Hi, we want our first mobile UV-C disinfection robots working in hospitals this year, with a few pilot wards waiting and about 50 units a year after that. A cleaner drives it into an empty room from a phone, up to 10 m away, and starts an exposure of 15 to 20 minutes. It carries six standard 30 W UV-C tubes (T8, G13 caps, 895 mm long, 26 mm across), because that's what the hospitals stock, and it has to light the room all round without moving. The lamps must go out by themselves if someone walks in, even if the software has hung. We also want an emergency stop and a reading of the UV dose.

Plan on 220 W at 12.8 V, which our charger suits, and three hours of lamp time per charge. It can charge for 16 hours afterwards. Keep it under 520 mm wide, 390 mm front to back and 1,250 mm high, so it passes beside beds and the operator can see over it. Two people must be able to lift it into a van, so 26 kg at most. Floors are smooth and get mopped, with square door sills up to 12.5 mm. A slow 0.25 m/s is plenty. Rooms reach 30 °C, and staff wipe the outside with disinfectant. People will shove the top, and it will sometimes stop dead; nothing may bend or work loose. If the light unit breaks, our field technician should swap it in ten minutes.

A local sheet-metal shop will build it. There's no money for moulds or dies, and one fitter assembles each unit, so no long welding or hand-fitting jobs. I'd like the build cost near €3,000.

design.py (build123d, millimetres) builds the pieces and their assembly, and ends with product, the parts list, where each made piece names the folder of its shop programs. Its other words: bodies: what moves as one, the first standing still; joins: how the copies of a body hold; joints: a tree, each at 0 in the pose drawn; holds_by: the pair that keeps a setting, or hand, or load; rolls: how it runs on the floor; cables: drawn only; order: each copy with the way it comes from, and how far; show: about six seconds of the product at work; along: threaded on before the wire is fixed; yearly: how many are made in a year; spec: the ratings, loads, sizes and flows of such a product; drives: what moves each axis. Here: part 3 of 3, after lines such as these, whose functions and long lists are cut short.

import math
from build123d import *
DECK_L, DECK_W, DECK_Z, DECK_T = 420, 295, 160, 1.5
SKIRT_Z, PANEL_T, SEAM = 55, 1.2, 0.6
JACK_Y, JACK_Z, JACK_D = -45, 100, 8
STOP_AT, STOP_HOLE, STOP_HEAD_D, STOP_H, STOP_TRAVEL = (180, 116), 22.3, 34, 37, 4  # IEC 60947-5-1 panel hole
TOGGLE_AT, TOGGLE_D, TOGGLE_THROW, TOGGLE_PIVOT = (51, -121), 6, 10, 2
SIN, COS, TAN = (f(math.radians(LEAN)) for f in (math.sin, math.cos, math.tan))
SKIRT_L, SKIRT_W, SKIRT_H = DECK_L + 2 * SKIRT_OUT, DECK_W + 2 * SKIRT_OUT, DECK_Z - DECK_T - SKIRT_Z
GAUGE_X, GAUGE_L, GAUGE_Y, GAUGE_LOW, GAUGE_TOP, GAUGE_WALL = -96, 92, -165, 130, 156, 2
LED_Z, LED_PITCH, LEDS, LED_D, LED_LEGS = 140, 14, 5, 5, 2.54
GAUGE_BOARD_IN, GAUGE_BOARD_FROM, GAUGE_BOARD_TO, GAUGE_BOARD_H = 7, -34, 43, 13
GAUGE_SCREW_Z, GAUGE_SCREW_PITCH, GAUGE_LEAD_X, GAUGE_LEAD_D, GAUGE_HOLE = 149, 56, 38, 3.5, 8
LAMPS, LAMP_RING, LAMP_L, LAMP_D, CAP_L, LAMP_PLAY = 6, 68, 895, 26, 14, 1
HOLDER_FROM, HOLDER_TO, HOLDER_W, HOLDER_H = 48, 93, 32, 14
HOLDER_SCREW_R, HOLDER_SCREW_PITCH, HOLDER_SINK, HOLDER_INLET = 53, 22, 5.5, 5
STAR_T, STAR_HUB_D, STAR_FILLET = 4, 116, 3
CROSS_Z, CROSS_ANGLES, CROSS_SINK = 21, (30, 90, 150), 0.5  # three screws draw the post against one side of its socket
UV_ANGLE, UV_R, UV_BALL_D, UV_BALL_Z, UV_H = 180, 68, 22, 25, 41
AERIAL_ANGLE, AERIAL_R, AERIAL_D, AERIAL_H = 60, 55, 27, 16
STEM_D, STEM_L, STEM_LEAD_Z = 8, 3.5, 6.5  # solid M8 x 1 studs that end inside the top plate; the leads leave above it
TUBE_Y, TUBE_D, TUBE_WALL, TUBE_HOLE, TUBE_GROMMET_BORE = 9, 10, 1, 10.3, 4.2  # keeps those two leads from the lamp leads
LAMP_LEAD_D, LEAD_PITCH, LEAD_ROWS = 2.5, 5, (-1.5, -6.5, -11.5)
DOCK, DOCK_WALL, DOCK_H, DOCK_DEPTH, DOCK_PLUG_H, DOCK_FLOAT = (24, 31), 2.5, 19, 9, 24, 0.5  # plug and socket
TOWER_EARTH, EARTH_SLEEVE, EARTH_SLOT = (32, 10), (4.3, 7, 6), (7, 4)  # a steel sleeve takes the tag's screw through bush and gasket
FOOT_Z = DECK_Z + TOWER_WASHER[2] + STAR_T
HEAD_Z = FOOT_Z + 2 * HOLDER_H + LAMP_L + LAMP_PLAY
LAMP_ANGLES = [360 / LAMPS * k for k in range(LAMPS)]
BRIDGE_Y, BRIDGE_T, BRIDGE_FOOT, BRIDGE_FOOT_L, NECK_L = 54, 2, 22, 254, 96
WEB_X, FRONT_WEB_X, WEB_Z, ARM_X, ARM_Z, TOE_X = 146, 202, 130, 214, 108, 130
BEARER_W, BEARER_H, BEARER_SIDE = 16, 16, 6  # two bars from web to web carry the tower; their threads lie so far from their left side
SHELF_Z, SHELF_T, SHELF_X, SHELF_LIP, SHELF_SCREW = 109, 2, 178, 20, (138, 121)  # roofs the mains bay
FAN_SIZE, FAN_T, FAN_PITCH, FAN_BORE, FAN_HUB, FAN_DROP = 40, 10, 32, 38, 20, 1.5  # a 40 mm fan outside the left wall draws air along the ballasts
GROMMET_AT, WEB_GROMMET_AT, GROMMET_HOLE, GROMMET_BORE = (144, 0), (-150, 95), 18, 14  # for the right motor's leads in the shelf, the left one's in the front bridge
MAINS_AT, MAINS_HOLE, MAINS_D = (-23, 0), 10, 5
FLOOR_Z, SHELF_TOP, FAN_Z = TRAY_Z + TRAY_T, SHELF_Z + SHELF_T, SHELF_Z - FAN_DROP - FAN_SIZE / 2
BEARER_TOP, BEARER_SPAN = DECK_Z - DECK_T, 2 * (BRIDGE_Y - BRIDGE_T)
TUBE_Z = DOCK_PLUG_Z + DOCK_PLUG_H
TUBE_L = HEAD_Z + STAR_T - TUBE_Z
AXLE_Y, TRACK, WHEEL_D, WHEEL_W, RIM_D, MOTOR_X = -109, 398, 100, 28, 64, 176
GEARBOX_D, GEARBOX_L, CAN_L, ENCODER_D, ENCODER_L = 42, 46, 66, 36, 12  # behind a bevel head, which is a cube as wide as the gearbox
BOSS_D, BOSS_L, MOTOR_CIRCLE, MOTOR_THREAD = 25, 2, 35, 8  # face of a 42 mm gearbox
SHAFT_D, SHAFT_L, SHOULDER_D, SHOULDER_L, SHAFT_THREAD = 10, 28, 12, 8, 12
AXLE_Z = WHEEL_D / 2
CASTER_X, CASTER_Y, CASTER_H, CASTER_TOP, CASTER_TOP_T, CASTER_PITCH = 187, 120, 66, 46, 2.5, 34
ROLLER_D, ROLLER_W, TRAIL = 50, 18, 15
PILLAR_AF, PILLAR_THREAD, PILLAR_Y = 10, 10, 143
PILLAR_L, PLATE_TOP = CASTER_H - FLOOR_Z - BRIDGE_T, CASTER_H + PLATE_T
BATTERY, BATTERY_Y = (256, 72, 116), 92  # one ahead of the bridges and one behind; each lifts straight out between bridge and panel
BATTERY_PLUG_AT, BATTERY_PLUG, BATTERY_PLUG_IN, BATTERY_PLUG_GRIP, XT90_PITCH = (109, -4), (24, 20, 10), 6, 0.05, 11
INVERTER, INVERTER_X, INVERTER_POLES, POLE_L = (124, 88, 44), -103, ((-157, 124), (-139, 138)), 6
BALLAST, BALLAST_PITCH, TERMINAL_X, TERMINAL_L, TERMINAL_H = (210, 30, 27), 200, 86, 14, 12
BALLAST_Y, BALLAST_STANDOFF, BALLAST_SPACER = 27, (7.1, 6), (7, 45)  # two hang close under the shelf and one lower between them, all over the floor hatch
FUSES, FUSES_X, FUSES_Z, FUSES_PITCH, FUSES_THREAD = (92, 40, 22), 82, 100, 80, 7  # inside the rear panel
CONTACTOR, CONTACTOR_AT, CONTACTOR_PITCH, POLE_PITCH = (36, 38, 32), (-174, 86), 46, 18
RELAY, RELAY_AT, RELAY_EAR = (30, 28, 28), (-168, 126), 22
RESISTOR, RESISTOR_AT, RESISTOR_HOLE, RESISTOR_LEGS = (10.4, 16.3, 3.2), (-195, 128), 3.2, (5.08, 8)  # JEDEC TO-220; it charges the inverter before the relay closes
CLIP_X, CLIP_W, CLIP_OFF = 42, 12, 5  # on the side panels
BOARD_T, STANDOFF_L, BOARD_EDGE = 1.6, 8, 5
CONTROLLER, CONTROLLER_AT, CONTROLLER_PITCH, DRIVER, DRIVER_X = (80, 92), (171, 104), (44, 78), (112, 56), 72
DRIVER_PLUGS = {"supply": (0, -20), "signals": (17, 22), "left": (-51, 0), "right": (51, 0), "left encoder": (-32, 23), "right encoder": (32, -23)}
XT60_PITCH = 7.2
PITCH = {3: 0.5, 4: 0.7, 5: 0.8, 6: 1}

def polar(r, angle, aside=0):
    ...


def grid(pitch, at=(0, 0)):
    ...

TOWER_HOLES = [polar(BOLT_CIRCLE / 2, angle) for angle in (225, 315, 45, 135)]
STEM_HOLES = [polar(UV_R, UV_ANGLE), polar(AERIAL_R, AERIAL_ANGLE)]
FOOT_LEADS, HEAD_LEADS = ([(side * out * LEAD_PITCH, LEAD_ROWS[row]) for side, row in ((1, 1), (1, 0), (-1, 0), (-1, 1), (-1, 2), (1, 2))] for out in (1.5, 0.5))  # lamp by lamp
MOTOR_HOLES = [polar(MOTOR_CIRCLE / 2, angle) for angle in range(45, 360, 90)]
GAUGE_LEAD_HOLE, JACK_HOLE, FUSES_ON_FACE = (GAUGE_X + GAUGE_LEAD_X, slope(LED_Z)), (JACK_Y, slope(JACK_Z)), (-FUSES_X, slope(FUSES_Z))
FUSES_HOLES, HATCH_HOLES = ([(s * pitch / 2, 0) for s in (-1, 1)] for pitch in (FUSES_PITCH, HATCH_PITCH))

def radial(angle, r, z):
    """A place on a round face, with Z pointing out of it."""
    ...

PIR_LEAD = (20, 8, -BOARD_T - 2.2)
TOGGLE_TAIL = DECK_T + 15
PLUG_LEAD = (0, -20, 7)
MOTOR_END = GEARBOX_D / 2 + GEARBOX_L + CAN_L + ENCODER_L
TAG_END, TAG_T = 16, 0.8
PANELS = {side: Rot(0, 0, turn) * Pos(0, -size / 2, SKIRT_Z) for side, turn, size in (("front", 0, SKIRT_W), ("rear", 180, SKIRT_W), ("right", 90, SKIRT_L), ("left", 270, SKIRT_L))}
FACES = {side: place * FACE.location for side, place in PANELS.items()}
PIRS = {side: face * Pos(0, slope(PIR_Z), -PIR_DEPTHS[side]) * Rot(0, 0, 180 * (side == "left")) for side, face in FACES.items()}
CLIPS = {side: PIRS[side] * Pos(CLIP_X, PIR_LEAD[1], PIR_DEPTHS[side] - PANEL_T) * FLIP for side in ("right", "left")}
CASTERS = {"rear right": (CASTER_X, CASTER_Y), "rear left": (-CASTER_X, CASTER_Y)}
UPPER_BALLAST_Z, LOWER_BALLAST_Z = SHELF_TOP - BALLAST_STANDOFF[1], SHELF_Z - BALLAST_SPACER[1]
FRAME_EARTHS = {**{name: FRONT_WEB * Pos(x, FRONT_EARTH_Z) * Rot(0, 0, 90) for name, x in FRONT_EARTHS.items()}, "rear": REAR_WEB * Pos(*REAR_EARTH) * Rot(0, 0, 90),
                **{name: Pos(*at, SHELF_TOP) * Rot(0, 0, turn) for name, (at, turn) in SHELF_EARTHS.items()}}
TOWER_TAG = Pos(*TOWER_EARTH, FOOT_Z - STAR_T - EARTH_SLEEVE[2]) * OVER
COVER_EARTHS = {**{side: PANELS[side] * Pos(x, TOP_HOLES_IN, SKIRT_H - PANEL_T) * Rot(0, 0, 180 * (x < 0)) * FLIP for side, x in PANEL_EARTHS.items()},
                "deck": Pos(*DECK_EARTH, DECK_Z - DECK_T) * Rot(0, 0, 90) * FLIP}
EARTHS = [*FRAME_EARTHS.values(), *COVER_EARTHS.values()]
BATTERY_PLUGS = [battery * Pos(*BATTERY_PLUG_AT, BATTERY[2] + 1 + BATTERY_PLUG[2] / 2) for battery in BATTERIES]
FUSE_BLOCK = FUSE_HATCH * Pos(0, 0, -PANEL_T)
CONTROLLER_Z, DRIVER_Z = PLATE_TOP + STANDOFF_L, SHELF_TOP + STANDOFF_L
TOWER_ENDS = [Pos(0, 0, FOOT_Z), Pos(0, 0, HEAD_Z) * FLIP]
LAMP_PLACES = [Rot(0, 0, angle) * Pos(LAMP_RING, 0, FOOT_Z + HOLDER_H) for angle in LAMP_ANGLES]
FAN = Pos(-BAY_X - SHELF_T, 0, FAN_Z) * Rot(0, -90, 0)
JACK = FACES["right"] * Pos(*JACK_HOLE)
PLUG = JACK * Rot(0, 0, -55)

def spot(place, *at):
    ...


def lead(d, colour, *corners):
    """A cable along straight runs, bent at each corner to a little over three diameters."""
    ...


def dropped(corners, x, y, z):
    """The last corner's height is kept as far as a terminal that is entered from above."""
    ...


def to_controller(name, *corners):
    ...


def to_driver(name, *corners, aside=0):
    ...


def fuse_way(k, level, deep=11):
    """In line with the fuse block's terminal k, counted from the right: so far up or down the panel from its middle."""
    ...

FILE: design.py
def fuse_out(k, level, x):
    """Out of a terminal of the fuse block and along the rear panel as far as x."""
    corner = fuse_way(k, level)
    return fuse_way(k, math.copysign(FUSES[1] / 2, level)), corner, (x, *corner[1:])


POWER_D, SIGNAL_D, INVERTER_END = 4.5, 2.5, INVERTER_X + INVERTER[0] / 2
REAR_LANE, INNER_LANE = BATTERY_Y + BATTERY[1] / 2 + 4, INVERTER[1] / 2 + 3.5  # behind the rear battery; between the inverter and either bridge


def power_leads():
    leads, (front, rear), plug_end = [], BATTERY_PLUGS, BATTERY_PLUG[1]
    for k, (s, colour) in enumerate(((1, "red"), (-1, "black"))):
        start, turn = (spot(rear, s * XT90_PITCH / 2, y, 0) for y in (-BATTERY_PLUG_IN, plug_end + 6))
        leads.append(lead(POWER_D, colour, start, turn, fuse_way(k, 51), fuse_way(k, FUSES[1] / 2)))
        start, turn = (spot(front, s * XT90_PITCH / 2, y, 0) for y in (-BATTERY_PLUG_IN, plug_end + 12 - 3 * s))
        end, corner, top = (spot(FUSE_BLOCK, -FUSES[0] / 2 - out, level, -11) for out, level in ((0, -s * POLE_PITCH / 2), (18 + 3 * s, -s * POLE_PITCH / 2), (18 + 3 * s, 57)))
        leads.append(lead(POWER_D, colour, start, turn, (top[0], -30 - 3 * s, top[2]), top, corner, end))
    (drive_in, lamps_in, drive_out, lamps_out), pole_z = grid((POLE_PITCH, POLE_PITCH), CONTACTOR_AT), PLATE_TOP + CONTACTOR[2]
    (relay_in, relay_out), relay_z = [(RELAY_AT[0] + s * 10, RELAY_AT[1]) for s in (-1, 1)], PLATE_TOP + RELAY[2]
    plus, minus = [(x, INVERTER[1] / 2 + POLE_L, z) for x, z in INVERTER_POLES]
    xt60 = DRIVER_X + DRIVER_PLUGS["supply"][0]
    under_bearers = lambda start, drop: [(x, INNER_LANE, BEARER_TOP - BEARER_H - drop) for x in (start, 42)]
    for s, (x, y), high in ((1, relay_in, 8), (-1, relay_out, 22)):  # the precharge resistor lies across the relay's contact
        leg = (RESISTOR_AT[0] + s * RESISTOR_LEGS[0] / 2, RESISTOR_AT[1] + RESISTOR_HOLE - RESISTOR[1] - RESISTOR_LEGS[1] / 2)
        leads.append(lead(2, "red", *dropped([(*leg, PLATE_TOP + RESISTOR[2] / 2), (*leg, relay_z + high)], x, y + 5, relay_z)))
    return leads + [
        lead(POWER_D, "red", *dropped(fuse_out(4, 36, lamps_in[0]), *lamps_in, pole_z)),
        lead(POWER_D, "black", *fuse_out(3, 42.5, minus[0]), minus),
        lead(4, "red", *dropped(fuse_out(2, 49, -202), *drive_in, pole_z)),
        lead(POWER_D, "red", *dropped([(*lamps_out, pole_z), (*lamps_out, pole_z + 15)], *relay_in, relay_z)),
        lead(POWER_D, "red", (*relay_out, relay_z), (*relay_out, plus[2]), plus),
        lead(4, "red", *to_driver("supply", (*drive_out, pole_z), (*drive_out, 151), (-130, INNER_LANE, 151), (-85, INNER_LANE, 151), *under_bearers(-50, 3),
                                  (58, INNER_LANE, 151), (xt60 + XT60_PITCH / 2, INNER_LANE, 151), aside=XT60_PITCH / 2)),
        lead(4, "black", *to_driver("supply", (minus[0] + 5, INNER_LANE, minus[2]), (-100, INNER_LANE, minus[2]), *under_bearers(-75, 9),
                                    (xt60 - XT60_PITCH / 2, INNER_LANE, 146), aside=-XT60_PITCH / 2)),
        lead(3, "red", *to_controller("supply", *fuse_out(0, -31, 158), (158, fuse_way(0, -31)[1], 106))),
        lead(3, "red", fuse_way(1, -FUSES[1] / 2, 5), low := fuse_way(1, -34, 5), (224, *low[1:]), (224, JACK_Y, low[2]), spot(JACK, 0, -3.25, -11))]


def motor_leads():
    """Power and encoder lead of each motor, all outside the mains bay. A loop over the motor lets the drive down far enough to pull their plugs."""
    leads, (x, y), (web_x, web_z) = [], GROMMET_AT, WEB_GROMMET_AT
    for side, s in (("right", 1), ("left", -1)):
        for d, colour, plug, k, low, high in ((3.5, "red", side, 1, 82, 140), (SIGNAL_D, "grey", f"{side} encoder", -1, 90, 136)):
            top, out, back = (s * (MOTOR_X - GEARBOX_D / 2), AXLE_Y + MOTOR_END - ENCODER_L / 2 + 2.5 * k), s * (194 + 4 * k), -25 - 3 * k
            loop = [(*top, AXLE_Z + ENCODER_D / 2), (*top, low), (out, top[1], low), (out, back, low)]
            if s > 0:
                way = [(x + 2 * k, back, low), (x + 2 * k, y + 3 * k, low), (x + 2 * k, y + 3 * k, high)]
            else:
                at, ahead = web_x - 3 * k, -68 - 2 * k
                way = [(at, back, web_z), (at, ahead, web_z), (at, ahead, high), (-132, -INNER_LANE, high), (DRIVER_X + DRIVER_PLUGS[plug][0], -INNER_LANE, high)]
            leads.append(lead(d, colour, *to_driver(plug, *loop, *way)))
    return leads


def mains_leads():
    """From the inverter through the three ballasts at their left ends, and from the right end of each a loom for two lamps to the tower's socket."""
    (x, y), outlet, socket, side = MAINS_AT, INVERTER_END, SHELF_Z - SHELF_T, BALLAST[1] / 2 - 1
    upper, lower, between = UPPER_BALLAST_Z - TERMINAL_H, LOWER_BALLAST_Z - TERMINAL_H / 2, (UPPER_BALLAST_Z - BALLAST[2] + LOWER_BALLAST_Z) / 2
    to_socket = lambda x, y: [(x, y, between), (x, y, socket)]
    return [
        lead(MAINS_D, "white", (outlet, y, 138), (x, y, 138), (x, y, 91), (-TERMINAL_X, 5, upper + 5), (-TERMINAL_X, side - BALLAST_Y, upper + 5)),
        *[lead(MAINS_D, "white", (-TERMINAL_X, s * 32, upper), (-TERMINAL_X, s * 32, lower), (-TERMINAL_X, s * side, lower)) for s in (-1, 1)],
        *[lead(MAINS_D, "white", (TERMINAL_X, s * 22, upper), (TERMINAL_X, s * 22, between), *to_socket(*way)) for s, way in ((-1, (0, -7)), (1, (6, -2)))],
        lead(MAINS_D, "white", (TERMINAL_X, side, lower), (TERMINAL_X, 33, lower), (45, 33, between), *to_socket(-6, 0))]


def earth_leads():
    """From the inverter, the tower's socket and each painted cover to a stud of its own, and from the tower's plug to its foot. The deck's has a loop for lifting it 250."""
    ends = {name: spot(place, TAG_END, 0, 2) for name, place in FRAME_EARTHS.items()}
    (x, y, z), tower, foot, outlet = ends["inverter"], ends["tower"], spot(TOWER_TAG, TAG_END, 0, 2), INVERTER_END
    leads = [lead(3, "green", (outlet, y, z + 4), (outlet + 5, y, z + 4), (x - 3, y, z), (x, y, z)),
             lead(SIGNAL_D, "green", (DOCK[0] / 2 + DOCK_WALL, -10, z + 1), (tower[0], -10, z), tower),
             lead(2, "green", *dropped([foot], EARTH_SLOT[0] + 2, TOWER_EARTH[1], TUBE_Z))]
    for name, place in COVER_EARTHS.items():
        (x0, y0, z0), (x1, y1, z1) = start, end = spot(place, TAG_END, 0, 2), ends[name]
        long, short = [(x1, y0, z0), (x1, y1, z0)], [(x0, y0 - 9, z0), (x1, y0 - 9, z1 + 11), (x1, y1, z1 + 11)]
        between = {
            "front": long, "rear": long, "right": short, "left": short,
            "deck": [(x0, y0 + 18, z0), (x0 + 2, y0 + 18, 80), (x0 + 5, y0 - 38, 80), (x0 + 8, y0 - 38, z1 + 12), (x0 + 8, y0 + 24, z1 + 12), (x1, y1, z1 + 12)]}[name]
        leads.append(lead(SIGNAL_D, "green", start, *between, end))
    return leads


def tower_leads():
    """A twin lead from the plug to each holder, in a groove of its own. Sensor and aerial go down the tube, and on from the socket above the shelf."""
    leads, top = [], HEAD_Z + STAR_T
    for places, z in ((FOOT_LEADS, FOOT_Z + 3), (HEAD_LEADS, HEAD_Z - 3)):
        for (x, y), angle in zip(places, LAMP_ANGLES):
            groove = polar(max(20, Vector(x, y).dot(Vector(polar(1, angle))) + 12), angle)
            leads.append(lead(LAMP_LEAD_D, "white", (x, y, TUBE_Z), (x, y, z), (*groove, z), (*polar(HOLDER_FROM + HOLDER_INLET, angle), z)))
    for name, stem, r, s, lane in (("uv", STEM_HOLES[0], 4.5, -1, (150, 29.5)), ("aerial", STEM_HOLES[1], AERIAL_D / 2, 1, (155, 27))):
        end = Vector(stem) + (Vector(s, TUBE_Y) - Vector(stem)).normalized() * r
        leads.append(lead(2, "black", (s, TUBE_Y, TUBE_Z), (s, TUBE_Y, top + 8.5), (end.X, end.Y, top + STEM_LEAD_Z)))
        z = SHELF_TOP + 4
        leads.append(lead(2, "black", *to_controller(name, (3 * s, DOCK[1] / 2 + DOCK_WALL, z), (3 * s, lane[1], z), (*lane, z), (lane[0], 58, z))))
    return leads


def signal_leads():
    pir = {side: spot(place, *PIR_LEAD) for side, place in PIRS.items()}
    front, rear = pir["front"], pir["rear"]
    right, left = ([pir[side], spot(PIRS[side], PIR_LEAD[0] + 3, *PIR_LEAD[1:]), *[spot(CLIPS[side], x, 0, CLIP_OFF) for x in (-7, 28)]] for side in ("right", "left"))
    gauge = [spot(FACES["front"], *GAUGE_LEAD_HOLE, depth) for depth in ((-SKIRT_W / 2 + (LED_Z - SKIRT_Z) * TAN - GAUGE_Y - GAUGE_BOARD_IN - BOARD_T) / COS, -14.5)]
    front_pack, rear_pack = (spot(plug, BATTERY_PLUG[0] / 2, BATTERY_PLUG[1] / 2, 0) for plug in BATTERY_PLUGS)
    coil, relay = (CONTACTOR_AT[0] + CONTACTOR[0] / 2, CONTACTOR_AT[1] + 12), RELAY_AT[0] + RELAY[0] / 2
    signals, sense, toggle = (DRIVER_X + DRIVER_PLUGS["signals"][0], DRIVER_PLUGS["signals"][1]), spot(JACK, 3.25, 0, -11), DECK_Z - TOGGLE_TAIL + 2.5
    # The leads of the deck's two switches have slack for lifting it 250 and pulling their plugs: one a loop, the other two loose turns.
    toggle_loop = [(0, toggle), (0, 105), (20, 105), (20, toggle)]
    turn = [(22, 107.5), (22, 146), (-18, 146), (-18, 107.5)]
    stop_coil = [(STOP_AT[0] + x, STOP_AT[1] + 15 + 1.5 * k, z) for k, (x, z) in enumerate([*turn, *turn[:3], (-18, 102)])]
    remote = (INVERTER_END, INVERTER[1] / 2 - 5, SHELF_TOP + 6)
    thin = lambda name, *corners, colour="grey": lead(SIGNAL_D, colour, *to_controller(name, *corners))
    return [
        thin("toggle", (TOGGLE_AT[0] + 5, TOGGLE_AT[1], toggle), *[(174, TOGGLE_AT[1] + y, z) for y, z in toggle_loop]),
        thin("stop", (*STOP_AT, DECK_Z - 44), (*STOP_AT, turn[0][1]), *stop_coil, colour="red"),
        thin("inverter", remote, (-28, *remote[1:]), (-8, 45, 120), (165, 45, 120)),
        lead(GAUGE_LEAD_D, "grey", *to_controller("gauge", *gauge, (166, *gauge[1][1:]))),
        thin("pir front", front, (161, *front[1:]), (161, -125, 133)),
        thin("pir right", *right),
        thin("pir left", *left, (left[-1][0], 150, left[-1][2]), (-125, 150, left[-1][2]), (-90, REAR_LANE, 88.5)),
        thin("pir rear", rear, (rear[0] - 9, *rear[1:]), (rear[0] - 9, REAR_LANE, 92)),
        thin("relay", (relay, REAR_LANE, 95)),
        thin("contactor", (*coil, 98), (-140, coil[1], 98), (-140, REAR_LANE, 98)),
        thin("front battery", front_pack, (158, *front_pack[1:]), (158, 20, 141)),
        thin("rear battery", rear_pack, (rear_pack[0] + 3, *rear_pack[1:])),
        thin("charge", sense, (sense[0], sense[1] + 6, sense[2]), (217.5, -24, 104), (217.5, 60, 104)),
        lead(POWER_D, "grey", *to_controller("driver", (*signals, DRIVER_Z + BOARD_T), (*signals, 142), (136, signals[1], 142)))]


def fan_leads():
    """The fan's two wires, outside the mains bay: round the rear bridge's end, and along the contactor to the coil of the lamps' relay."""
    (x, y, z), relay = spot(FAN, FAN_SIZE / 4, FAN_SIZE / 2, FAN_T / 2), RELAY_AT[0] + RELAY[0] / 2
    out, ahead, behind, low, end = -ARM_X - 4.5, BRIDGE_Y - 10, BRIDGE_Y + 9, PLATE_TOP + 10, RELAY_AT[1] - 4
    run = [(x, y, z), (x, ahead, z), (out, ahead, z), (out, behind, z), (relay + 8, behind, low)]
    return [lead(1.2, colour, *[(x, y, z + 0.7 * s) for x, y, z in run], *[(relay + off, end, low + 8 + 4 * s) for off in (8, 0)]) for s, colour in ((1, "red"), (-1, "black"))]


def charging_cord():
    """Red and black twin lead to the charger at the wall."""
    start, along = spot(PLUG, *PLUG_LEAD), spot(PLUG, 0, -75, PLUG_LEAD[2] - 3)
    run = [(243, -128, 42), (217, -140, 1.5), (182, -212, 1.5), (151, -354, 1.5), (46, -542, 1.5), (-2, -612, 1.5), (-56, -707, 1.5)]
    return [lead(2.4, colour, *[(x + s, y, z) for x, y, z in (start, along, *run)]) for s, colour in ((1.2, "#8c1420"), (-1.2, "black"))]


# ================================================================ Product
def named(piece, first, last=None):
    """Copies 1 to first, or first to last."""
    return [f"{piece}-{k}" for k in (range(first, last + 1) if last else range(1, first + 1))]


def put(copies, way, travel=30):
    return {"put": [copies] if isinstance(copies, str) else copies, "from": [round(v, 4) for v in way], "travel": travel}


def outward(place, sign=1):
    return list(Plane(place).z_dir * sign)


def made(material, finish):
    return {"material": material, "finish": finish}


def bought(name, finish, material, grams, **more):
    return {"bought": name, "finish": finish, "material": material, "grams": grams, **more}


def thread(male, d, pitch, start, end, at=(0, 0)):
    return {"male": male, "d": d, "pitch": pitch, "from": [*at, start], "to": [*at, end]}


def spacer(d, across, length, grams):
    return bought(f"hexagon spacer M{d} x {length}, {across} across flats", "zinc steel", "steel", grams,
                  threads=[thread(False, d, PITCH[d], 0, PILLAR_THREAD), thread(False, d, PITCH[d], length, length - PILLAR_THREAD)])


ABOVE, BELOW, FRONT, REAR = [0, 0, 1], [0, 0, -1], [0, -1, 0], [0, 1, 0]
STEEL, FRAME, STAINLESS, STAINLESS_BAR = "steel DC01", "mild steel S235", "stainless steel 304", "stainless steel 303"
ALUMINIUM, ALUMINIUM_SHEET, ACETAL = "aluminium 6061-T6", "aluminium 5052-H32", "acetal (POM)"
BLACK, BLUE = "#121216 paint", "#2c38c4"
MADE = {
    "Tray": made(FRAME, BLACK), "Deck": made(STEEL, f"{BLUE} paint"), "Hatch": made(STEEL, BLACK), "Splash baffle": made(STEEL, BLACK),
    **{f"{side} panel": made(STEEL, BLACK) for side in ("Front", "Rear", "Right", "Left")},
    **{name: made(FRAME, "zinc steel") for name in ("Front bridge", "Rear bridge", "Right drive bracket", "Left drive bracket", "Rear caster plate")},
    **{name: made(ALUMINIUM_SHEET, "aluminium") for name in ("Shelf", "Bay wall", "Floor hatch", "Battery stop")}, "Wheel guard": made(ALUMINIUM_SHEET, BLACK),
    **{name: made(STAINLESS, "chrome") for name in ("Foot plate", "Top plate")},  # mirror-polished, not plated
    **{name: made(ALUMINIUM, "aluminium") for name in ("Post", "Post flange", "Tower bearer")},
    "Guide pin": made(STAINLESS_BAR, "stainless steel"), "Sill runner": made(ACETAL, "black plastic"),
    "Foot gasket": made("foam", "black rubber"), "Signal tube": made("PVC", "grey plastic"),
    "Gauge housing": made("PETG", f"{BLUE} plastic"), "Grip pocket": made("PETG", "black plastic"), "Cable bush": made("PETG", "black plastic"),
    **{f"{name} board": made("FR4", "green plastic") for name in ("Controller", "Driver", "Gauge")}}
STANDARD = {
    "CLINCH M4": ("Rim nut", "Deck nut", "Inverter nut", "Shelf nut", "Floor nut"), "CLINCH M5": ("Bridge nut", "Drive nut", "Battery stop nut"),
    "CLINCH M3": ("Fan nut",), "ISO7380 M3x6": ("Board screw", "PIR screw", "Resistor screw", "Baffle screw"), "ISO7380 M3x16": ("Fan screw",),
    "ISO7380 M4x6": ("Deck screw", "Rim screw", "Ballast screw", "Inverter screw", "Shelf screw", "Caster screw", "Fuse block screw"),
    "ISO7380 M4x8": ("Hatch screw", "Floor screw", "Switchgear screw"), "ISO7380 M4x12": ("Motor screw",), "ISO7380 M4x16": ("Bush screw", "Earth screw"),
    "ISO7380 M5x8": ("Bridge screw", "Battery stop screw"), "ISO7380 M5x10": ("Drive screw",), "ISO7380 M5x12": ("Pillar screw", "Plate screw"),
    "ISO7380 M6x20": ("Top screw",), "ISO10642 M4x10": ("Post screw",),
    "ISO4762 M3x12": ("Holder screw",), "ISO4762 M4x12": ("Wheel screw",), "ISO4762 M6x30": ("Tower screw",),
    "TAPPING 2.2x6.5": ("Gauge board screw",), "TAPPING 2.9x9.5": ("Gauge screw", "Runner screw"), "STUD M3x10": ("Grip stud",), "STUD M4x10": ("Earth stud", "Deck stud", "Shelf stud"),
    "ISO10511 M3": ("Grip nut",), "ISO10511 M4": ("Earth nut", "Wall nut"), "ISO7040 M6": ("Top nut",),
    "STANDOFF M3x12": ("Board standoff",), "STANDOFF M3x10": ("Shelf standoff", "Long standoff", "Baffle standoff"), "STANDOFF M3x6": ("PIR standoff",), "STANDOFF M4x6": ("Ballast standoff",),
    "LED 5": ("Red LED", "Green LED"),
    "JACK 5.5x2.1": ("Charging socket",), "ISO4035 M8x1": ("Socket nut",)}
LOOKS = {**dict.fromkeys(("Deck screw", "Grip stud", "PIR standoff", "Long standoff", "Baffle standoff", "Hatch screw", "Fuse block screw"), "blackened steel"),
         **dict.fromkeys(("Rim screw", "Bridge screw", "Battery stop screw", "Pillar screw", "Caster screw", "Motor screw", "Drive screw", "Floor screw", "Wheel screw"), "zinc steel"),
         "Deck stud": f"{BLUE} paint",  # its flush head is touched up
         **dict.fromkeys(("Tower screw", "Post screw", "Top screw", "Top nut", "Holder screw"), "stainless steel"),
         "Red LED": "#d01818 plastic", "Green LED": "#14602c plastic"}
LAMP = "UV-C lamp T8 G13 30 W 96 V"
MOTOR = "right-angle geared DC motor 42 mm 12 V 110 rpm with Hall encoder, planetary 51:1 and bevel head 1:1 for 8 N m, keyed 10 mm shaft for 300 N, 30 A at stall"
WHEEL, CASTER = "drive wheel 100 x 28 as it rolls, with keyed 10 mm bore and soft foamed tyre, 30 N/mm", "swivel caster 50 mm, 40 kg"
PIR = "PIR presence sensor module 5 V, output high while the room is clear"
STOP, TOGGLE, UV = "emergency stop switch 22 mm, latching, normally closed, 5 A", "toggle switch MTS-101 6 A", "UV-C sensor probe 3.3 V, M8 x 1 stud, screened side lead"
DOCKING = "24 contacts 630 V 5 A, a leading earth contact, and behind a barrier 3 signal contacts and a coaxial one"
UNITS = {
    "Lamp": bought(LAMP, "#d2fbff plastic", "glass", 120), "Lamp cap": bought(LAMP, "aluminium", "aluminium", 7),
    "Lamp holder": bought("lamp holder G13 500 V 2 A, UV-resistant, sprung contacts", "#a9b8c2 plastic", "PBT-GF30 V0", 18),
    "Tower plug": bought(f"keyed docking plug, {DOCKING}", "black plastic", "PBT-GF30 V0", 20),
    "Tower socket": bought(f"keyed floating docking socket, {DOCKING}", "black plastic", "PBT-GF30 V0", 20),
    "Gearmotor": bought(MOTOR, "zinc steel", "steel", 860, threads=[thread(False, 4, PITCH[4], 0, -MOTOR_THREAD, at) for at in MOTOR_HOLES]),
    "Motor shaft": bought(MOTOR, "steel", "steel", 40, threads=[thread(False, 4, PITCH[4], SHAFT_L, SHAFT_L - SHAFT_THREAD)]),
    "Wheel": bought(WHEEL, BLACK, "aluminium", 80), "Tyre": bought(WHEEL, "black rubber", "rubber", 75),
    "Wheel washer": bought("shaft end washer for M4, 16 x 2", "zinc steel", "steel", 3),
    "Bearer screw": bought("ultra-low head socket screw M5 x 12, head 9 x 1.5", "zinc steel", "steel", 2.3, threads=[thread(True, 5, PITCH[5], 0, -12)]),
    "Tower washer": bought("spacing washer 6.4 x 12 x 2", "stainless steel", STAINLESS, 1.3), "Earth sleeve": bought("spacer sleeve 4.3 x 7 x 6", "zinc steel", "steel", 1.1),
    "Caster head": bought(CASTER, "zinc steel", "steel", 55), "Caster fork": bought(CASTER, "zinc steel", "steel", 50),
    "Caster wheel": bought(CASTER, "dark grey plastic", "PA6", 35),
    "Pillar": spacer(5, PILLAR_AF, PILLAR_L, 24), "Ballast spacer": spacer(4, *BALLAST_SPACER, 13),
    "Battery": bought("LiFePO4 battery 12.8 V 30 Ah with protection board, thermistor and coulomb counter, 50 A", "#1d4f91 plastic", "ABS V0", 2950),
    "Battery plug": bought("keyed plug XT90 with two data pins, 90 A", "yellow plastic", "PA6 V0", 10),
    "Battery strap": bought("webbing strap 20 mm with buckle", "black fabric", "fabric", 18),
    "Inverter": bought("sine inverter 12 V to 230 V 300 W with fan, overload cut-out and remote input", "aluminium", "aluminium", 600),
    "Ballast": bought("electronic ballast 230 V for 2 x 30 W T8", "white paint", "steel", 300),
    "Fan": bought("axial fan 40 x 40 x 10, 12 V 0.8 W, 12 m3/h, 35 Pa, ball bearings", "black plastic", "PBT-GF30 V0", 15),
    "Fuse block": bought("panel fuse block 12 V with negative bus and blade fuses 3, 5, 20 and 30 A", "dark grey plastic", "PA6-GF30 V0", 140,
                         threads=[thread(False, 4, PITCH[4], 0, -FUSES_THREAD, at) for at in FUSES_HOLES + HATCH_HOLES]),
    "Contactor": bought("contactor, two poles 40 A, with mirror contact, coil 12 V 2 W", "black plastic", "PBT-GF30 V0", 90),
    "Inverter relay": bought("relay 40 A, normally open, with mirror contact, coil 12 V 1.6 W", "black plastic", "PBT-GF30 V0", 35),
    "Precharge resistor": bought("power resistor 22 ohm 30 W, TO-220 with insulated back", "black plastic", "PPS-GF40", 2),
    "Earth tag": bought("ring terminal M4", "brass", "brass", 1), "Cable clip": bought("adhesive cable clip for 2.5", "white plastic", "PA6", 0.5),
    "Grommet": bought("grommet 14 for a hole of 18", "black rubber", "rubber", 1), "Gauge grommet": bought("grommet 3.5 for a hole of 8", "black rubber", "rubber", 0.3),
    "Mains grommet": bought("grommet 5 for a hole of 10", "black rubber", "rubber", 0.5), "Tube grommet": bought("end grommet 4 for a bore of 8", "black rubber", "silicone", 0.4),
    "PIR module": bought(PIR, "green plastic", "FR4", 5), "PIR lens": bought(PIR, "white plastic", "HDPE", 1),
    "Charging plug": bought("angled DC plug 5.5 x 2.1, 5 A", "black plastic", "PVC", 4),
    "Stop switch": bought(STOP, "dark grey plastic", "PA6-GF30 V0", 25, threads=[thread(True, 22, 1, 0, -14)]), "Stop button": bought(STOP, "#e8262c plastic", "PA6", 10),
    "Stop nut": bought("panel nut M22 x 1", "zinc steel", "brass", 5, threads=[thread(False, 22, 1, 0, 4)]),
    "Toggle switch": bought(TOGGLE, "dark grey plastic", "PA6-GF30 V0", 4, threads=[thread(True, TOGGLE_D, 0.75, -DECK_T, 4)]),
    "Toggle lever": bought(TOGGLE, "blackened steel", "brass", 0.5),
    "Toggle nut": bought("panel nut M6 x 0.75", "blackened steel", "steel", 0.4, threads=[thread(False, TOGGLE_D, 0.75, 0, 2)]),
    "UV sensor": bought(UV, "black plastic", "aluminium", 14, threads=[thread(True, STEM_D, 1, 0, -STEM_L)]), "UV diffuser": bought(UV, "white plastic", "PTFE", 1),
    "Aerial": bought("puck aerial 2.4 GHz, M8 x 1 stud, side lead", "black plastic", "ASA", 12, threads=[thread(True, STEM_D, 1, 0, -STEM_L)])}


def share(piece, k, each):
    """The k-th lot of so many copies."""
    return named(piece, each * (k - 1) + 1, each * k)


SIDE_NAMES = [side.title() for side in PANELS]
RIM_NUTS, DECK_NUTS = ({side: named(nut, a, b) for side, (a, b) in zip(SIDE_NAMES, spans)} for nut, spans in (
    ("Rim nut", ((1, 4), (5, 8), (9, 10), (11, 12))), ("Deck nut", ((1, 3), (4, 6), (7, 8), (9, 10)))))
PIR_STANDOFFS = dict(zip(SIDE_NAMES, [share(piece, k, 2) for piece in ("Long standoff", "PIR standoff") for k in (1, 2)]))
PIR_STANDOFFS["Rear"] += named("Baffle standoff", 2)  # pressed in with them
EARTHED = {"Front bridge": (1, 4), "Rear bridge": (5, 5), "Shelf": (6, 7), **{side: (k, k) for k, side in enumerate(SIDE_NAMES, 8)}, "Deck": (12, 12)}
STUDS = {name: named("Earth stud", *span) if name != "Deck" else ["Deck stud-1"] for name, span in EARTHED.items()}
PRESSED = {
    "Tray-1": named("Drive nut", 6) + named("Floor nut", 4), "Deck-1": STUDS["Deck"],
    "Shelf-1": named("Shelf nut", 4) + named("Inverter nut", 4) + named("Shelf standoff", 4) + named("Ballast standoff", 4) + named("Shelf stud", 6) + STUDS["Shelf"],
    **{f"{side} panel-1": RIM_NUTS[side] + DECK_NUTS[side] + STUDS[side] + PIR_STANDOFFS[side] + (share("Grip stud", k - 2, 2) if k > 2 else [])
       for k, side in enumerate(SIDE_NAMES, 1)},
    "Front bridge-1": named("Bridge nut", 4) + named("Drive nut", 7, 8) + STUDS["Front bridge"],
    "Rear bridge-1": named("Bridge nut", 5, 8) + STUDS["Rear bridge"], "Bay wall-2": named("Fan nut", 4),
    "Rear caster plate-1": named("Board standoff", 4), "Signal tube-1": ["Tube grommet-1"], "Foot gasket-1": named("Tower washer", 6), "Post flange-1": named("Guide pin", 2),
    **{f"Battery stop-{k}": share("Battery stop nut", k, 2) for k in (1, 2)},
    "Charging socket-1": ["Charging plug-1"], **{f"Battery-{k}": [f"Battery plug-{k}"] for k in (1, 2)}}
LED_NAMES = named("Red LED", 3) + named("Green LED", 2)
WHEELS = ((1, "right", 1), (2, "left", -1))


def earth_steps(name, way):
    return [put(STUDS[name], [-v for v in way]), put(named("Earth tag", *EARTHED[name]), way, 12), put(named("Earth nut", *EARTHED[name]), way, 12)]


def caster_steps(k):
    return [put([f"Caster head-{k}", f"Caster fork-{k}", f"Caster wheel-{k}"], BELOW), put(share("Caster screw", k, 4), BELOW, 70)]


def drive_steps(k, side, s):
    """A drive is built on the bench, and goes in and comes out from below with every cover in place."""
    out, back = (s, 0, 0), (-s, 0, 0)
    return [{"group": f"{side} drive", "steps": [
        {"put": [f"{side.title()} drive bracket-1"]}, put([f"Gearmotor-{k}", f"Motor shaft-{k}"], back, 40), put(f"Wheel guard-{k}", out, 40), put(share("Motor screw", k, 4), out),
        put([f"Wheel-{k}", f"Tyre-{k}"], out, 40), put(f"Wheel washer-{k}", out, 15), put(f"Wheel screw-{k}", out, 25)]},
        put(f"@{side} drive", BELOW, 120), put(share("Drive screw", k, 4), BELOW)]


def ballast_steps():
    """The ballasts go in and come out through the floor, with everything else in place."""
    upper = [{"put": [f"Ballast-{k}"], "path": [[0, 0, -35], [0, s * BALLAST_Y, 0], [0, 0, -70]]} for k, s in ((1, 1), (2, -1))]
    return [*upper, put(named("Ballast screw", 4), BELOW, 100), put(named("Ballast spacer", 2), BELOW, 100), put("Ballast-3", BELOW, 60),
            put(named("Ballast screw", 5, 6), BELOW, 60), put("Floor hatch-1", BELOW), put(named("Floor screw", 4), BELOW)]


def panel_steps(k, side):
    face = FACES[side.lower()]
    out, inside = outward(face), outward(face, -1)
    steps = [{"put": [f"{side} panel-1"]}, put(RIM_NUTS[side], ABOVE, 8), put(DECK_NUTS[side], BELOW, 8), put(PIR_STANDOFFS[side], out),
             *earth_steps(side, BELOW), put([f"PIR module-{k}", f"PIR lens-{k}"], inside), put(share("PIR screw", k, 2), inside)]
    if k > 2:
        steps += [put(share("Grip stud", k - 2, 2), out), put(f"Grip pocket-{k - 2}", inside), put(share("Grip nut", k - 2, 2), inside), put(f"Cable clip-{k - 2}", inside)]
    if side == "Right":
        steps += [put("Charging socket-1", out), put("Socket nut-1", inside)]
    if side == "Rear":
        steps += [put("Splash baffle-1", inside), put(named("Baffle screw", 2), inside), put("Fuse block-1", inside), put(named("Fuse block screw", 2), out), put("Hatch-1", out), put(named("Hatch screw", 2), out)]
    if side == "Front":
        steps += [put("Gauge grommet-1", out),
                  {"group": "gauge board", "steps": [{"put": ["Gauge board-1"]}, put(LED_NAMES, FRONT)]},
                  {"group": "gauge", "steps": [{"put": ["Gauge housing-1"]}, put("@gauge board", REAR), put(named("Gauge board screw", 2), REAR)]},
                  put("@gauge", out), put(named("Gauge screw", 2), inside)]
    return [{"group": f"{side} panel", "steps": steps}, put(f"@{side} panel", (out[0] / COS, out[1] / COS, 0), 70)]


def post_screws(end):
    return [put(f"Post screw-{3 * end + k + 1}", outward(TOWER_ENDS[end] * radial(angle, 0, 0))) for k, angle in enumerate(CROSS_ANGLES)]

# Core and tower are each wired and tested on the bench. Screws of the drives, casters, bridges and bearers, and the two stems in the top plate, go in with medium thread lock.
CORE = [
    {"put": ["Shelf-1"]}, put(named("Shelf nut", 2), REAR), put(named("Shelf nut", 3, 4), FRONT), put(named("Shelf standoff", 4) + named("Inverter nut", 4), BELOW),
    put(named("Shelf stud", 6) + named("Ballast standoff", 4), ABOVE), *earth_steps("Shelf", ABOVE), put(["Grommet-1", "Mains grommet-1", "Tower socket-1"], ABOVE),
    put("Driver board-1", ABOVE), put(named("Board screw", 5, 8), ABOVE),
    {"group": "fan wall", "steps": [
        {"put": ["Bay wall-2"]}, put(named("Fan nut", 4), outward(FAN, -1)), put("Fan-1", outward(FAN)), put(named("Fan screw", 4), outward(FAN))]},
    put("@fan wall", BELOW), put("Bay wall-1", BELOW), put(named("Wall nut", 4), BELOW),
    {"group": "front bridge", "steps": [
        {"put": ["Front bridge-1"]}, put(named("Bridge nut", 4) + named("Drive nut", 7, 8), ABOVE),
        *earth_steps("Front bridge", FRONT), put("Grommet-2", FRONT)]},
    {"group": "rear bridge", "steps": [
        {"put": ["Rear bridge-1"]}, put(named("Bridge nut", 5, 8), ABOVE), *earth_steps("Rear bridge", REAR)]},
    put("@front bridge", FRONT, 50), put(named("Shelf screw", 2), FRONT), put(named("Tower bearer", 2), REAR), put(named("Bearer screw", 2), FRONT),
    put("@rear bridge", REAR, 50), put(named("Shelf screw", 3, 4), REAR), put(named("Bearer screw", 3, 4), REAR)]
TOWER = [
    {"put": ["Post flange-1"]}, put(named("Guide pin", 2), BELOW), put("Foot plate-1", BELOW, 60), put("Foot gasket-1", BELOW, 60), put(named("Tower washer", 6), BELOW),
    put("Cable bush-1", BELOW), put(named("Bush screw", 2), BELOW), put("Earth sleeve-1", BELOW), put(f"Earth tag-{len(EARTHS) + 1}", BELOW), put("Earth screw-1", BELOW),
    put("Tower plug-1", BELOW), put("Signal tube-1", ABOVE, 60),
    put(named("Lamp holder", LAMPS), ABOVE), put(named("Holder screw", 2 * LAMPS), ABOVE), put("Post-1", ABOVE, TUBE_L), *post_screws(0),
    {"group": "head", "steps": [
        {"put": ["Top plate-1"]}, put("Post flange-2", BELOW), put(named("Top screw", 4), ABOVE), put(named("Top nut", 4), BELOW),
        put(["UV sensor-1", "UV diffuser-1"], ABOVE), put("Aerial-1", ABOVE),
        put(named("Lamp holder", LAMPS + 1, 2 * LAMPS), BELOW), put(named("Holder screw", 2 * LAMPS + 1, 4 * LAMPS), BELOW)]},
    put("@head", ABOVE, 45), *post_screws(1), put("Tube grommet-1", ABOVE)]
ORDER = [
    {"put": ["Tray-1"]}, put(PRESSED["Tray-1"], ABOVE), {"group": "core", "steps": CORE}, put("@core", ABOVE, 80), put(named("Bridge screw", 8), BELOW),
    *[step for k in (1, 2) for step in (
        {"group": f"battery stop {k}", "steps": [{"put": [f"Battery stop-{k}"]}, put(share("Battery stop nut", k, 2), ABOVE)]}, put(f"@battery stop {k}", ABOVE, 60))],
    put(named("Battery stop screw", 4), BELOW), put(named("Pillar", 6), ABOVE), put(named("Pillar screw", 6), BELOW),
    put(named("Sill runner", 2), BELOW), put(named("Runner screw", 4), ABOVE, 50),
    {"group": "right plate", "steps": [{"put": ["Rear caster plate-1"]}, put(named("Board standoff", 4), BELOW), *caster_steps(1)]},
    {"group": "left plate", "steps": [
        {"put": ["Rear caster plate-2"]}, *caster_steps(2), put(["Contactor-1", "Inverter relay-1", "Precharge resistor-1"], ABOVE),
        put([*named("Switchgear screw", 3), "Resistor screw-1"], ABOVE, 40)]},
    put("@right plate", REAR, 110), put("@left plate", REAR, 110), put(named("Plate screw", 6), ABOVE),
    put("Controller board-1", ABOVE, 80), put(named("Board screw", 4), ABOVE),
    *[step for k in (3, 4, 1, 2) for step in panel_steps(k, SIDE_NAMES[k - 1])], put(named("Rim screw", 12), BELOW),
    put(named("Battery", 2), ABOVE, 140), {"put": named("Battery strap", 4), "in_place": "threaded"}, put(named("Battery plug", 2), REAR, 10),
    put("Inverter-1", ABOVE, 60), put(named("Inverter screw", 4), ABOVE, 60),
    {"group": "deck", "steps": [
        {"put": ["Deck-1"]}, *earth_steps("Deck", BELOW), put(["Stop switch-1", "Stop button-1"], ABOVE, 50), put("Stop nut-1", BELOW, 50),
        put(["Toggle switch-1", "Toggle lever-1"], BELOW), put("Toggle nut-1", ABOVE)]},
    put("@deck", ABOVE, 60), put(named("Deck screw", 10), ABOVE),
    *[step for wheel in WHEELS for step in drive_steps(*wheel)], *ballast_steps(),
    {"group": "tower", "steps": TOWER}, put("@tower", ABOVE, 60),
    *[{"put": [f"Tower screw-{k}"], "path": [[0, 0, 40], [2 * x, 2 * y, 0]]} for k, (x, y) in enumerate(TOWER_HOLES, 1)],
    *[{**put([f"Lamp-{k}", *share("Lamp cap", k, 2)], (*polar(1, angle), 0), 45), "turn": {"at": spot(place, 0, 0, 0), "axis": ABOVE, "angle": 90}}
      for k, (angle, place) in enumerate(zip(LAMP_ANGLES, LAMP_PLACES), 1)],
    put("Charging plug-1", outward(JACK))]

TURNING = ("Motor shaft", "Wheel", "Tyre", "Wheel washer", "Wheel screw")

product = {
    "name": "UV-C disinfection robot",
    "yearly": 50,
    "pieces": {
        **{name: {"folder": name.lower().replace(" ", "_"), **piece} for name, piece in MADE.items()},
        **{name: {"bought": part, **({"finish": LOOKS[name]} if name in LOOKS else {})} for part, names in STANDARD.items() for name in names},
        **UNITS},
    "bodies": {
        "frame": ["Tray-1"],
        **{f"{side} wheel": [f"{piece}-{k}" for piece in TURNING] for k, side, _ in WHEELS},
        **{f"{corner} swivel": [f"Caster fork-{k}"] for k, corner in enumerate(CASTERS, 1)},
        **{f"{corner} caster": [f"Caster wheel-{k}"] for k, corner in enumerate(CASTERS, 1)},
        "stop button": ["Stop button-1"], "main switch": ["Toggle lever-1"]},
    "joins": [
        *[[copy, into, "press"] for into, pressed in PRESSED.items() for copy in pressed],
        *[[copy, "Shelf-1", "snap"] for copy in ("Grommet-1", "Mains grommet-1", "Tower socket-1")], ["Grommet-2", "Front bridge-1", "snap"],
        ["Gauge grommet-1", "Front panel-1", "snap"],
        *[[f"Battery strap-{k}", to, "tie"] for k in range(1, 5) for to in (f"Battery-{(k + 1) // 2}", "Tray-1")],
        *[[f"Cable clip-{k}", f"{side.title()} panel-1", "glue"] for k, side in enumerate(CLIPS, 1)],
        ["Tower plug-1", "Cable bush-1", "glue"], ["Signal tube-1", "Cable bush-1", "glue"], ["Foot gasket-1", "Foot plate-1", "glue"],
        *[[f"Lamp cap-{2 * k + end + 1}", f"Lamp holder-{k + 1 + end * LAMPS}", "snap"] for k in range(LAMPS) for end in (0, 1)],
        *[[led, "Gauge board-1", "solder"] for led in LED_NAMES]],
    "joints": [
        *[{"name": f"{side} wheel", "type": "hinge", "on": "frame", "moves": f"{side} wheel", "at": [s * TRACK / 2, AXLE_Y, AXLE_Z], "axis": [1, 0, 0]} for _, side, s in WHEELS],
        *[{"name": f"{corner} swivel", "type": "hinge", "on": "frame", "moves": f"{corner} swivel", "at": [x, y, CASTER_H - 6], "axis": ABOVE} for corner, (x, y) in CASTERS.items()],
        *[{"name": f"{corner} caster", "type": "hinge", "on": f"{corner} swivel", "moves": f"{corner} caster", "at": [x, y + TRAIL, ROLLER_D / 2], "axis": [1, 0, 0]}
          for corner, (x, y) in CASTERS.items()],
        {"name": "stop button", "type": "slide", "on": "frame", "moves": "stop button", "at": [*STOP_AT, DECK_Z + 15], "axis": BELOW, "range": [0, STOP_TRAVEL],
         "holds_by": ["Stop button-1", "Stop switch-1"]},
        {"name": "main switch", "type": "hinge", "on": "frame", "moves": "main switch", "at": [*TOGGLE_AT, DECK_Z + TOGGLE_PIVOT], "axis": [1, 0, 0],
         "range": [0, 2 * TOGGLE_THROW], "holds_by": ["Toggle lever-1", "Toggle switch-1"]}],
    # 0.74 N m at the wheel for each ampere over 0.7: 5.3 A rated. A shunt in each motor's own lead shows driving and braking current alike, and the controller holds both to 7.5 A.
    "drives": [{"joint": f"{side} wheel", "by": [f"Gearmotor-{k}", f"Motor shaft-{k}"], "rated": 3.4, "peak": 5, "speed": 660, "brake": False} for k, side, _ in WHEELS],
    "rolls": {"along": FRONT, "wheels": [*[[f"{side} wheel", f"Tyre-{k}"] for k, side, _ in WHEELS], *[[f"{corner} caster", f"Caster wheel-{k}"] for k, corner in enumerate(CASTERS, 1)]]},
    # Rails, all from the two batteries in parallel (12.8 V, 60 Ah, 100 A), each by a keyed plug that isolates it and 6 mm2 leads to the fuse block:
    #   charge  14.6 V, 4 A from the socket, fuse 5 A. The socket's switch contact tells the controller that the plug is in, which bars driving.
    #   logic   12.8 V, 0.7 A, fuse 3 A, switched by the toggle; on the controller 5 V, 1 A (four PIR modules, door contacts' receiver, buzzer) and 3.3 V, 0.5 A (ESP32, UV sensor, gauge).
    #           On the controller the supply's lead has a JST VH plug (10 A), toggle, stop button and UV sensor have JST PH (2 A), and the other leads JST XH (3 A).
    #           The ballasts' fan, 0.07 A, lies across the coil of the inverter relay by its own two wires, so it runs whenever the lamps burn.
    #   drive   12.8 V, 15 A, fuse 20 A, contactor pole 1, 4 mm2 to the driver's XT60; for each motor a MOSFET bridge (35 A), a shunt, an XT30 and a twin lead of 1 mm2.
    #           The driver's own 3.3 V feeds the shunts' amplifiers and both encoders, whose signals go on to the controller in the driver's lead.
    #   lamps   12.8 V, 17 A, fuse 30 A, contactor pole 2, inverter relay, 6 mm2 to the inverter, which has its own fan.
    #           22 ohm across the relay charge the inverter's capacitors with under 0.7 A, for a second before it closes; they pass under 2 W, which lights no lamp.
    #   mains   230 V, 0.9 A from the inverter, three cores looped through the ballasts under the shelf; from each a loom to the tower's socket,
    #           and from its plug a twin PTFE lead to each lamp holder (96 V, 0.36 A).
    #   earth   from the inverter to the shelf. Bridges, bay walls, tray and floor hatch are bolted to that on bare metal; the deck and each panel have a wire,
    #           and the tower has one through its plug.
    # The stop button lies in the feed of both coils, so it cuts drives and lamps whatever the controller does. Each coil holds only while the processor keeps
    # pulsing a timer, and the lamps' coil only while all four PIR modules report a clear room: a dead module or a pulled plug puts the lamps out, in hardware.
    # The door contacts' receiver gates that coil too, by its own decoder: half a second of silence from any one contact drops it. Once a gate or the stop button
    # has put the lamps out, a latch keeps them out until the edge of a fresh start signal, so a signal that sticks can't relight them.
    # The same gates stop the inverter by its remote input, and drop the contactor unless the relay's mirror contact shows it open: a welded relay lights nothing
    # with a person in sight. The processor reads both mirror contacts, and closes neither coil after one has failed to open.
    # The gauge shows the batteries' own coulomb counts, read over a data lead from each. The aerial's lead ends on a splitter, for the radio module and the door contacts' receiver.
    # With the stop button pressed only the gearboxes' friction holds, which is enough on a level floor.
    # A lead of several cores is drawn as one cable, and runs on through its plug to the board or battery
    "cables": power_leads() + motor_leads() + mains_leads() + earth_leads() + tower_leads() + signal_leads() + fan_leads() + charging_cord(),
    "order": ORDER,
    "show": [
        {"move": {"roll": 450}, "seconds": 1.6},
        {"move": {f"{corner} swivel": 180 for corner in CASTERS}, "seconds": 0.5},
        {"move": {"roll": 0}, "seconds": 1.6},
        {"light": True, "seconds": 2},
        {"move": {"stop button": STOP_TRAVEL}, "seconds": 0.3},
        {"light": False, "seconds": 0.3}],
    "spec": {
        "grams": 20500,
        "size": [SKIRT_L, SKIRT_W, HEAD_Z + STAR_T + UV_H], "volts": 12.8, "watts": 220, "run_hours": 3},
}
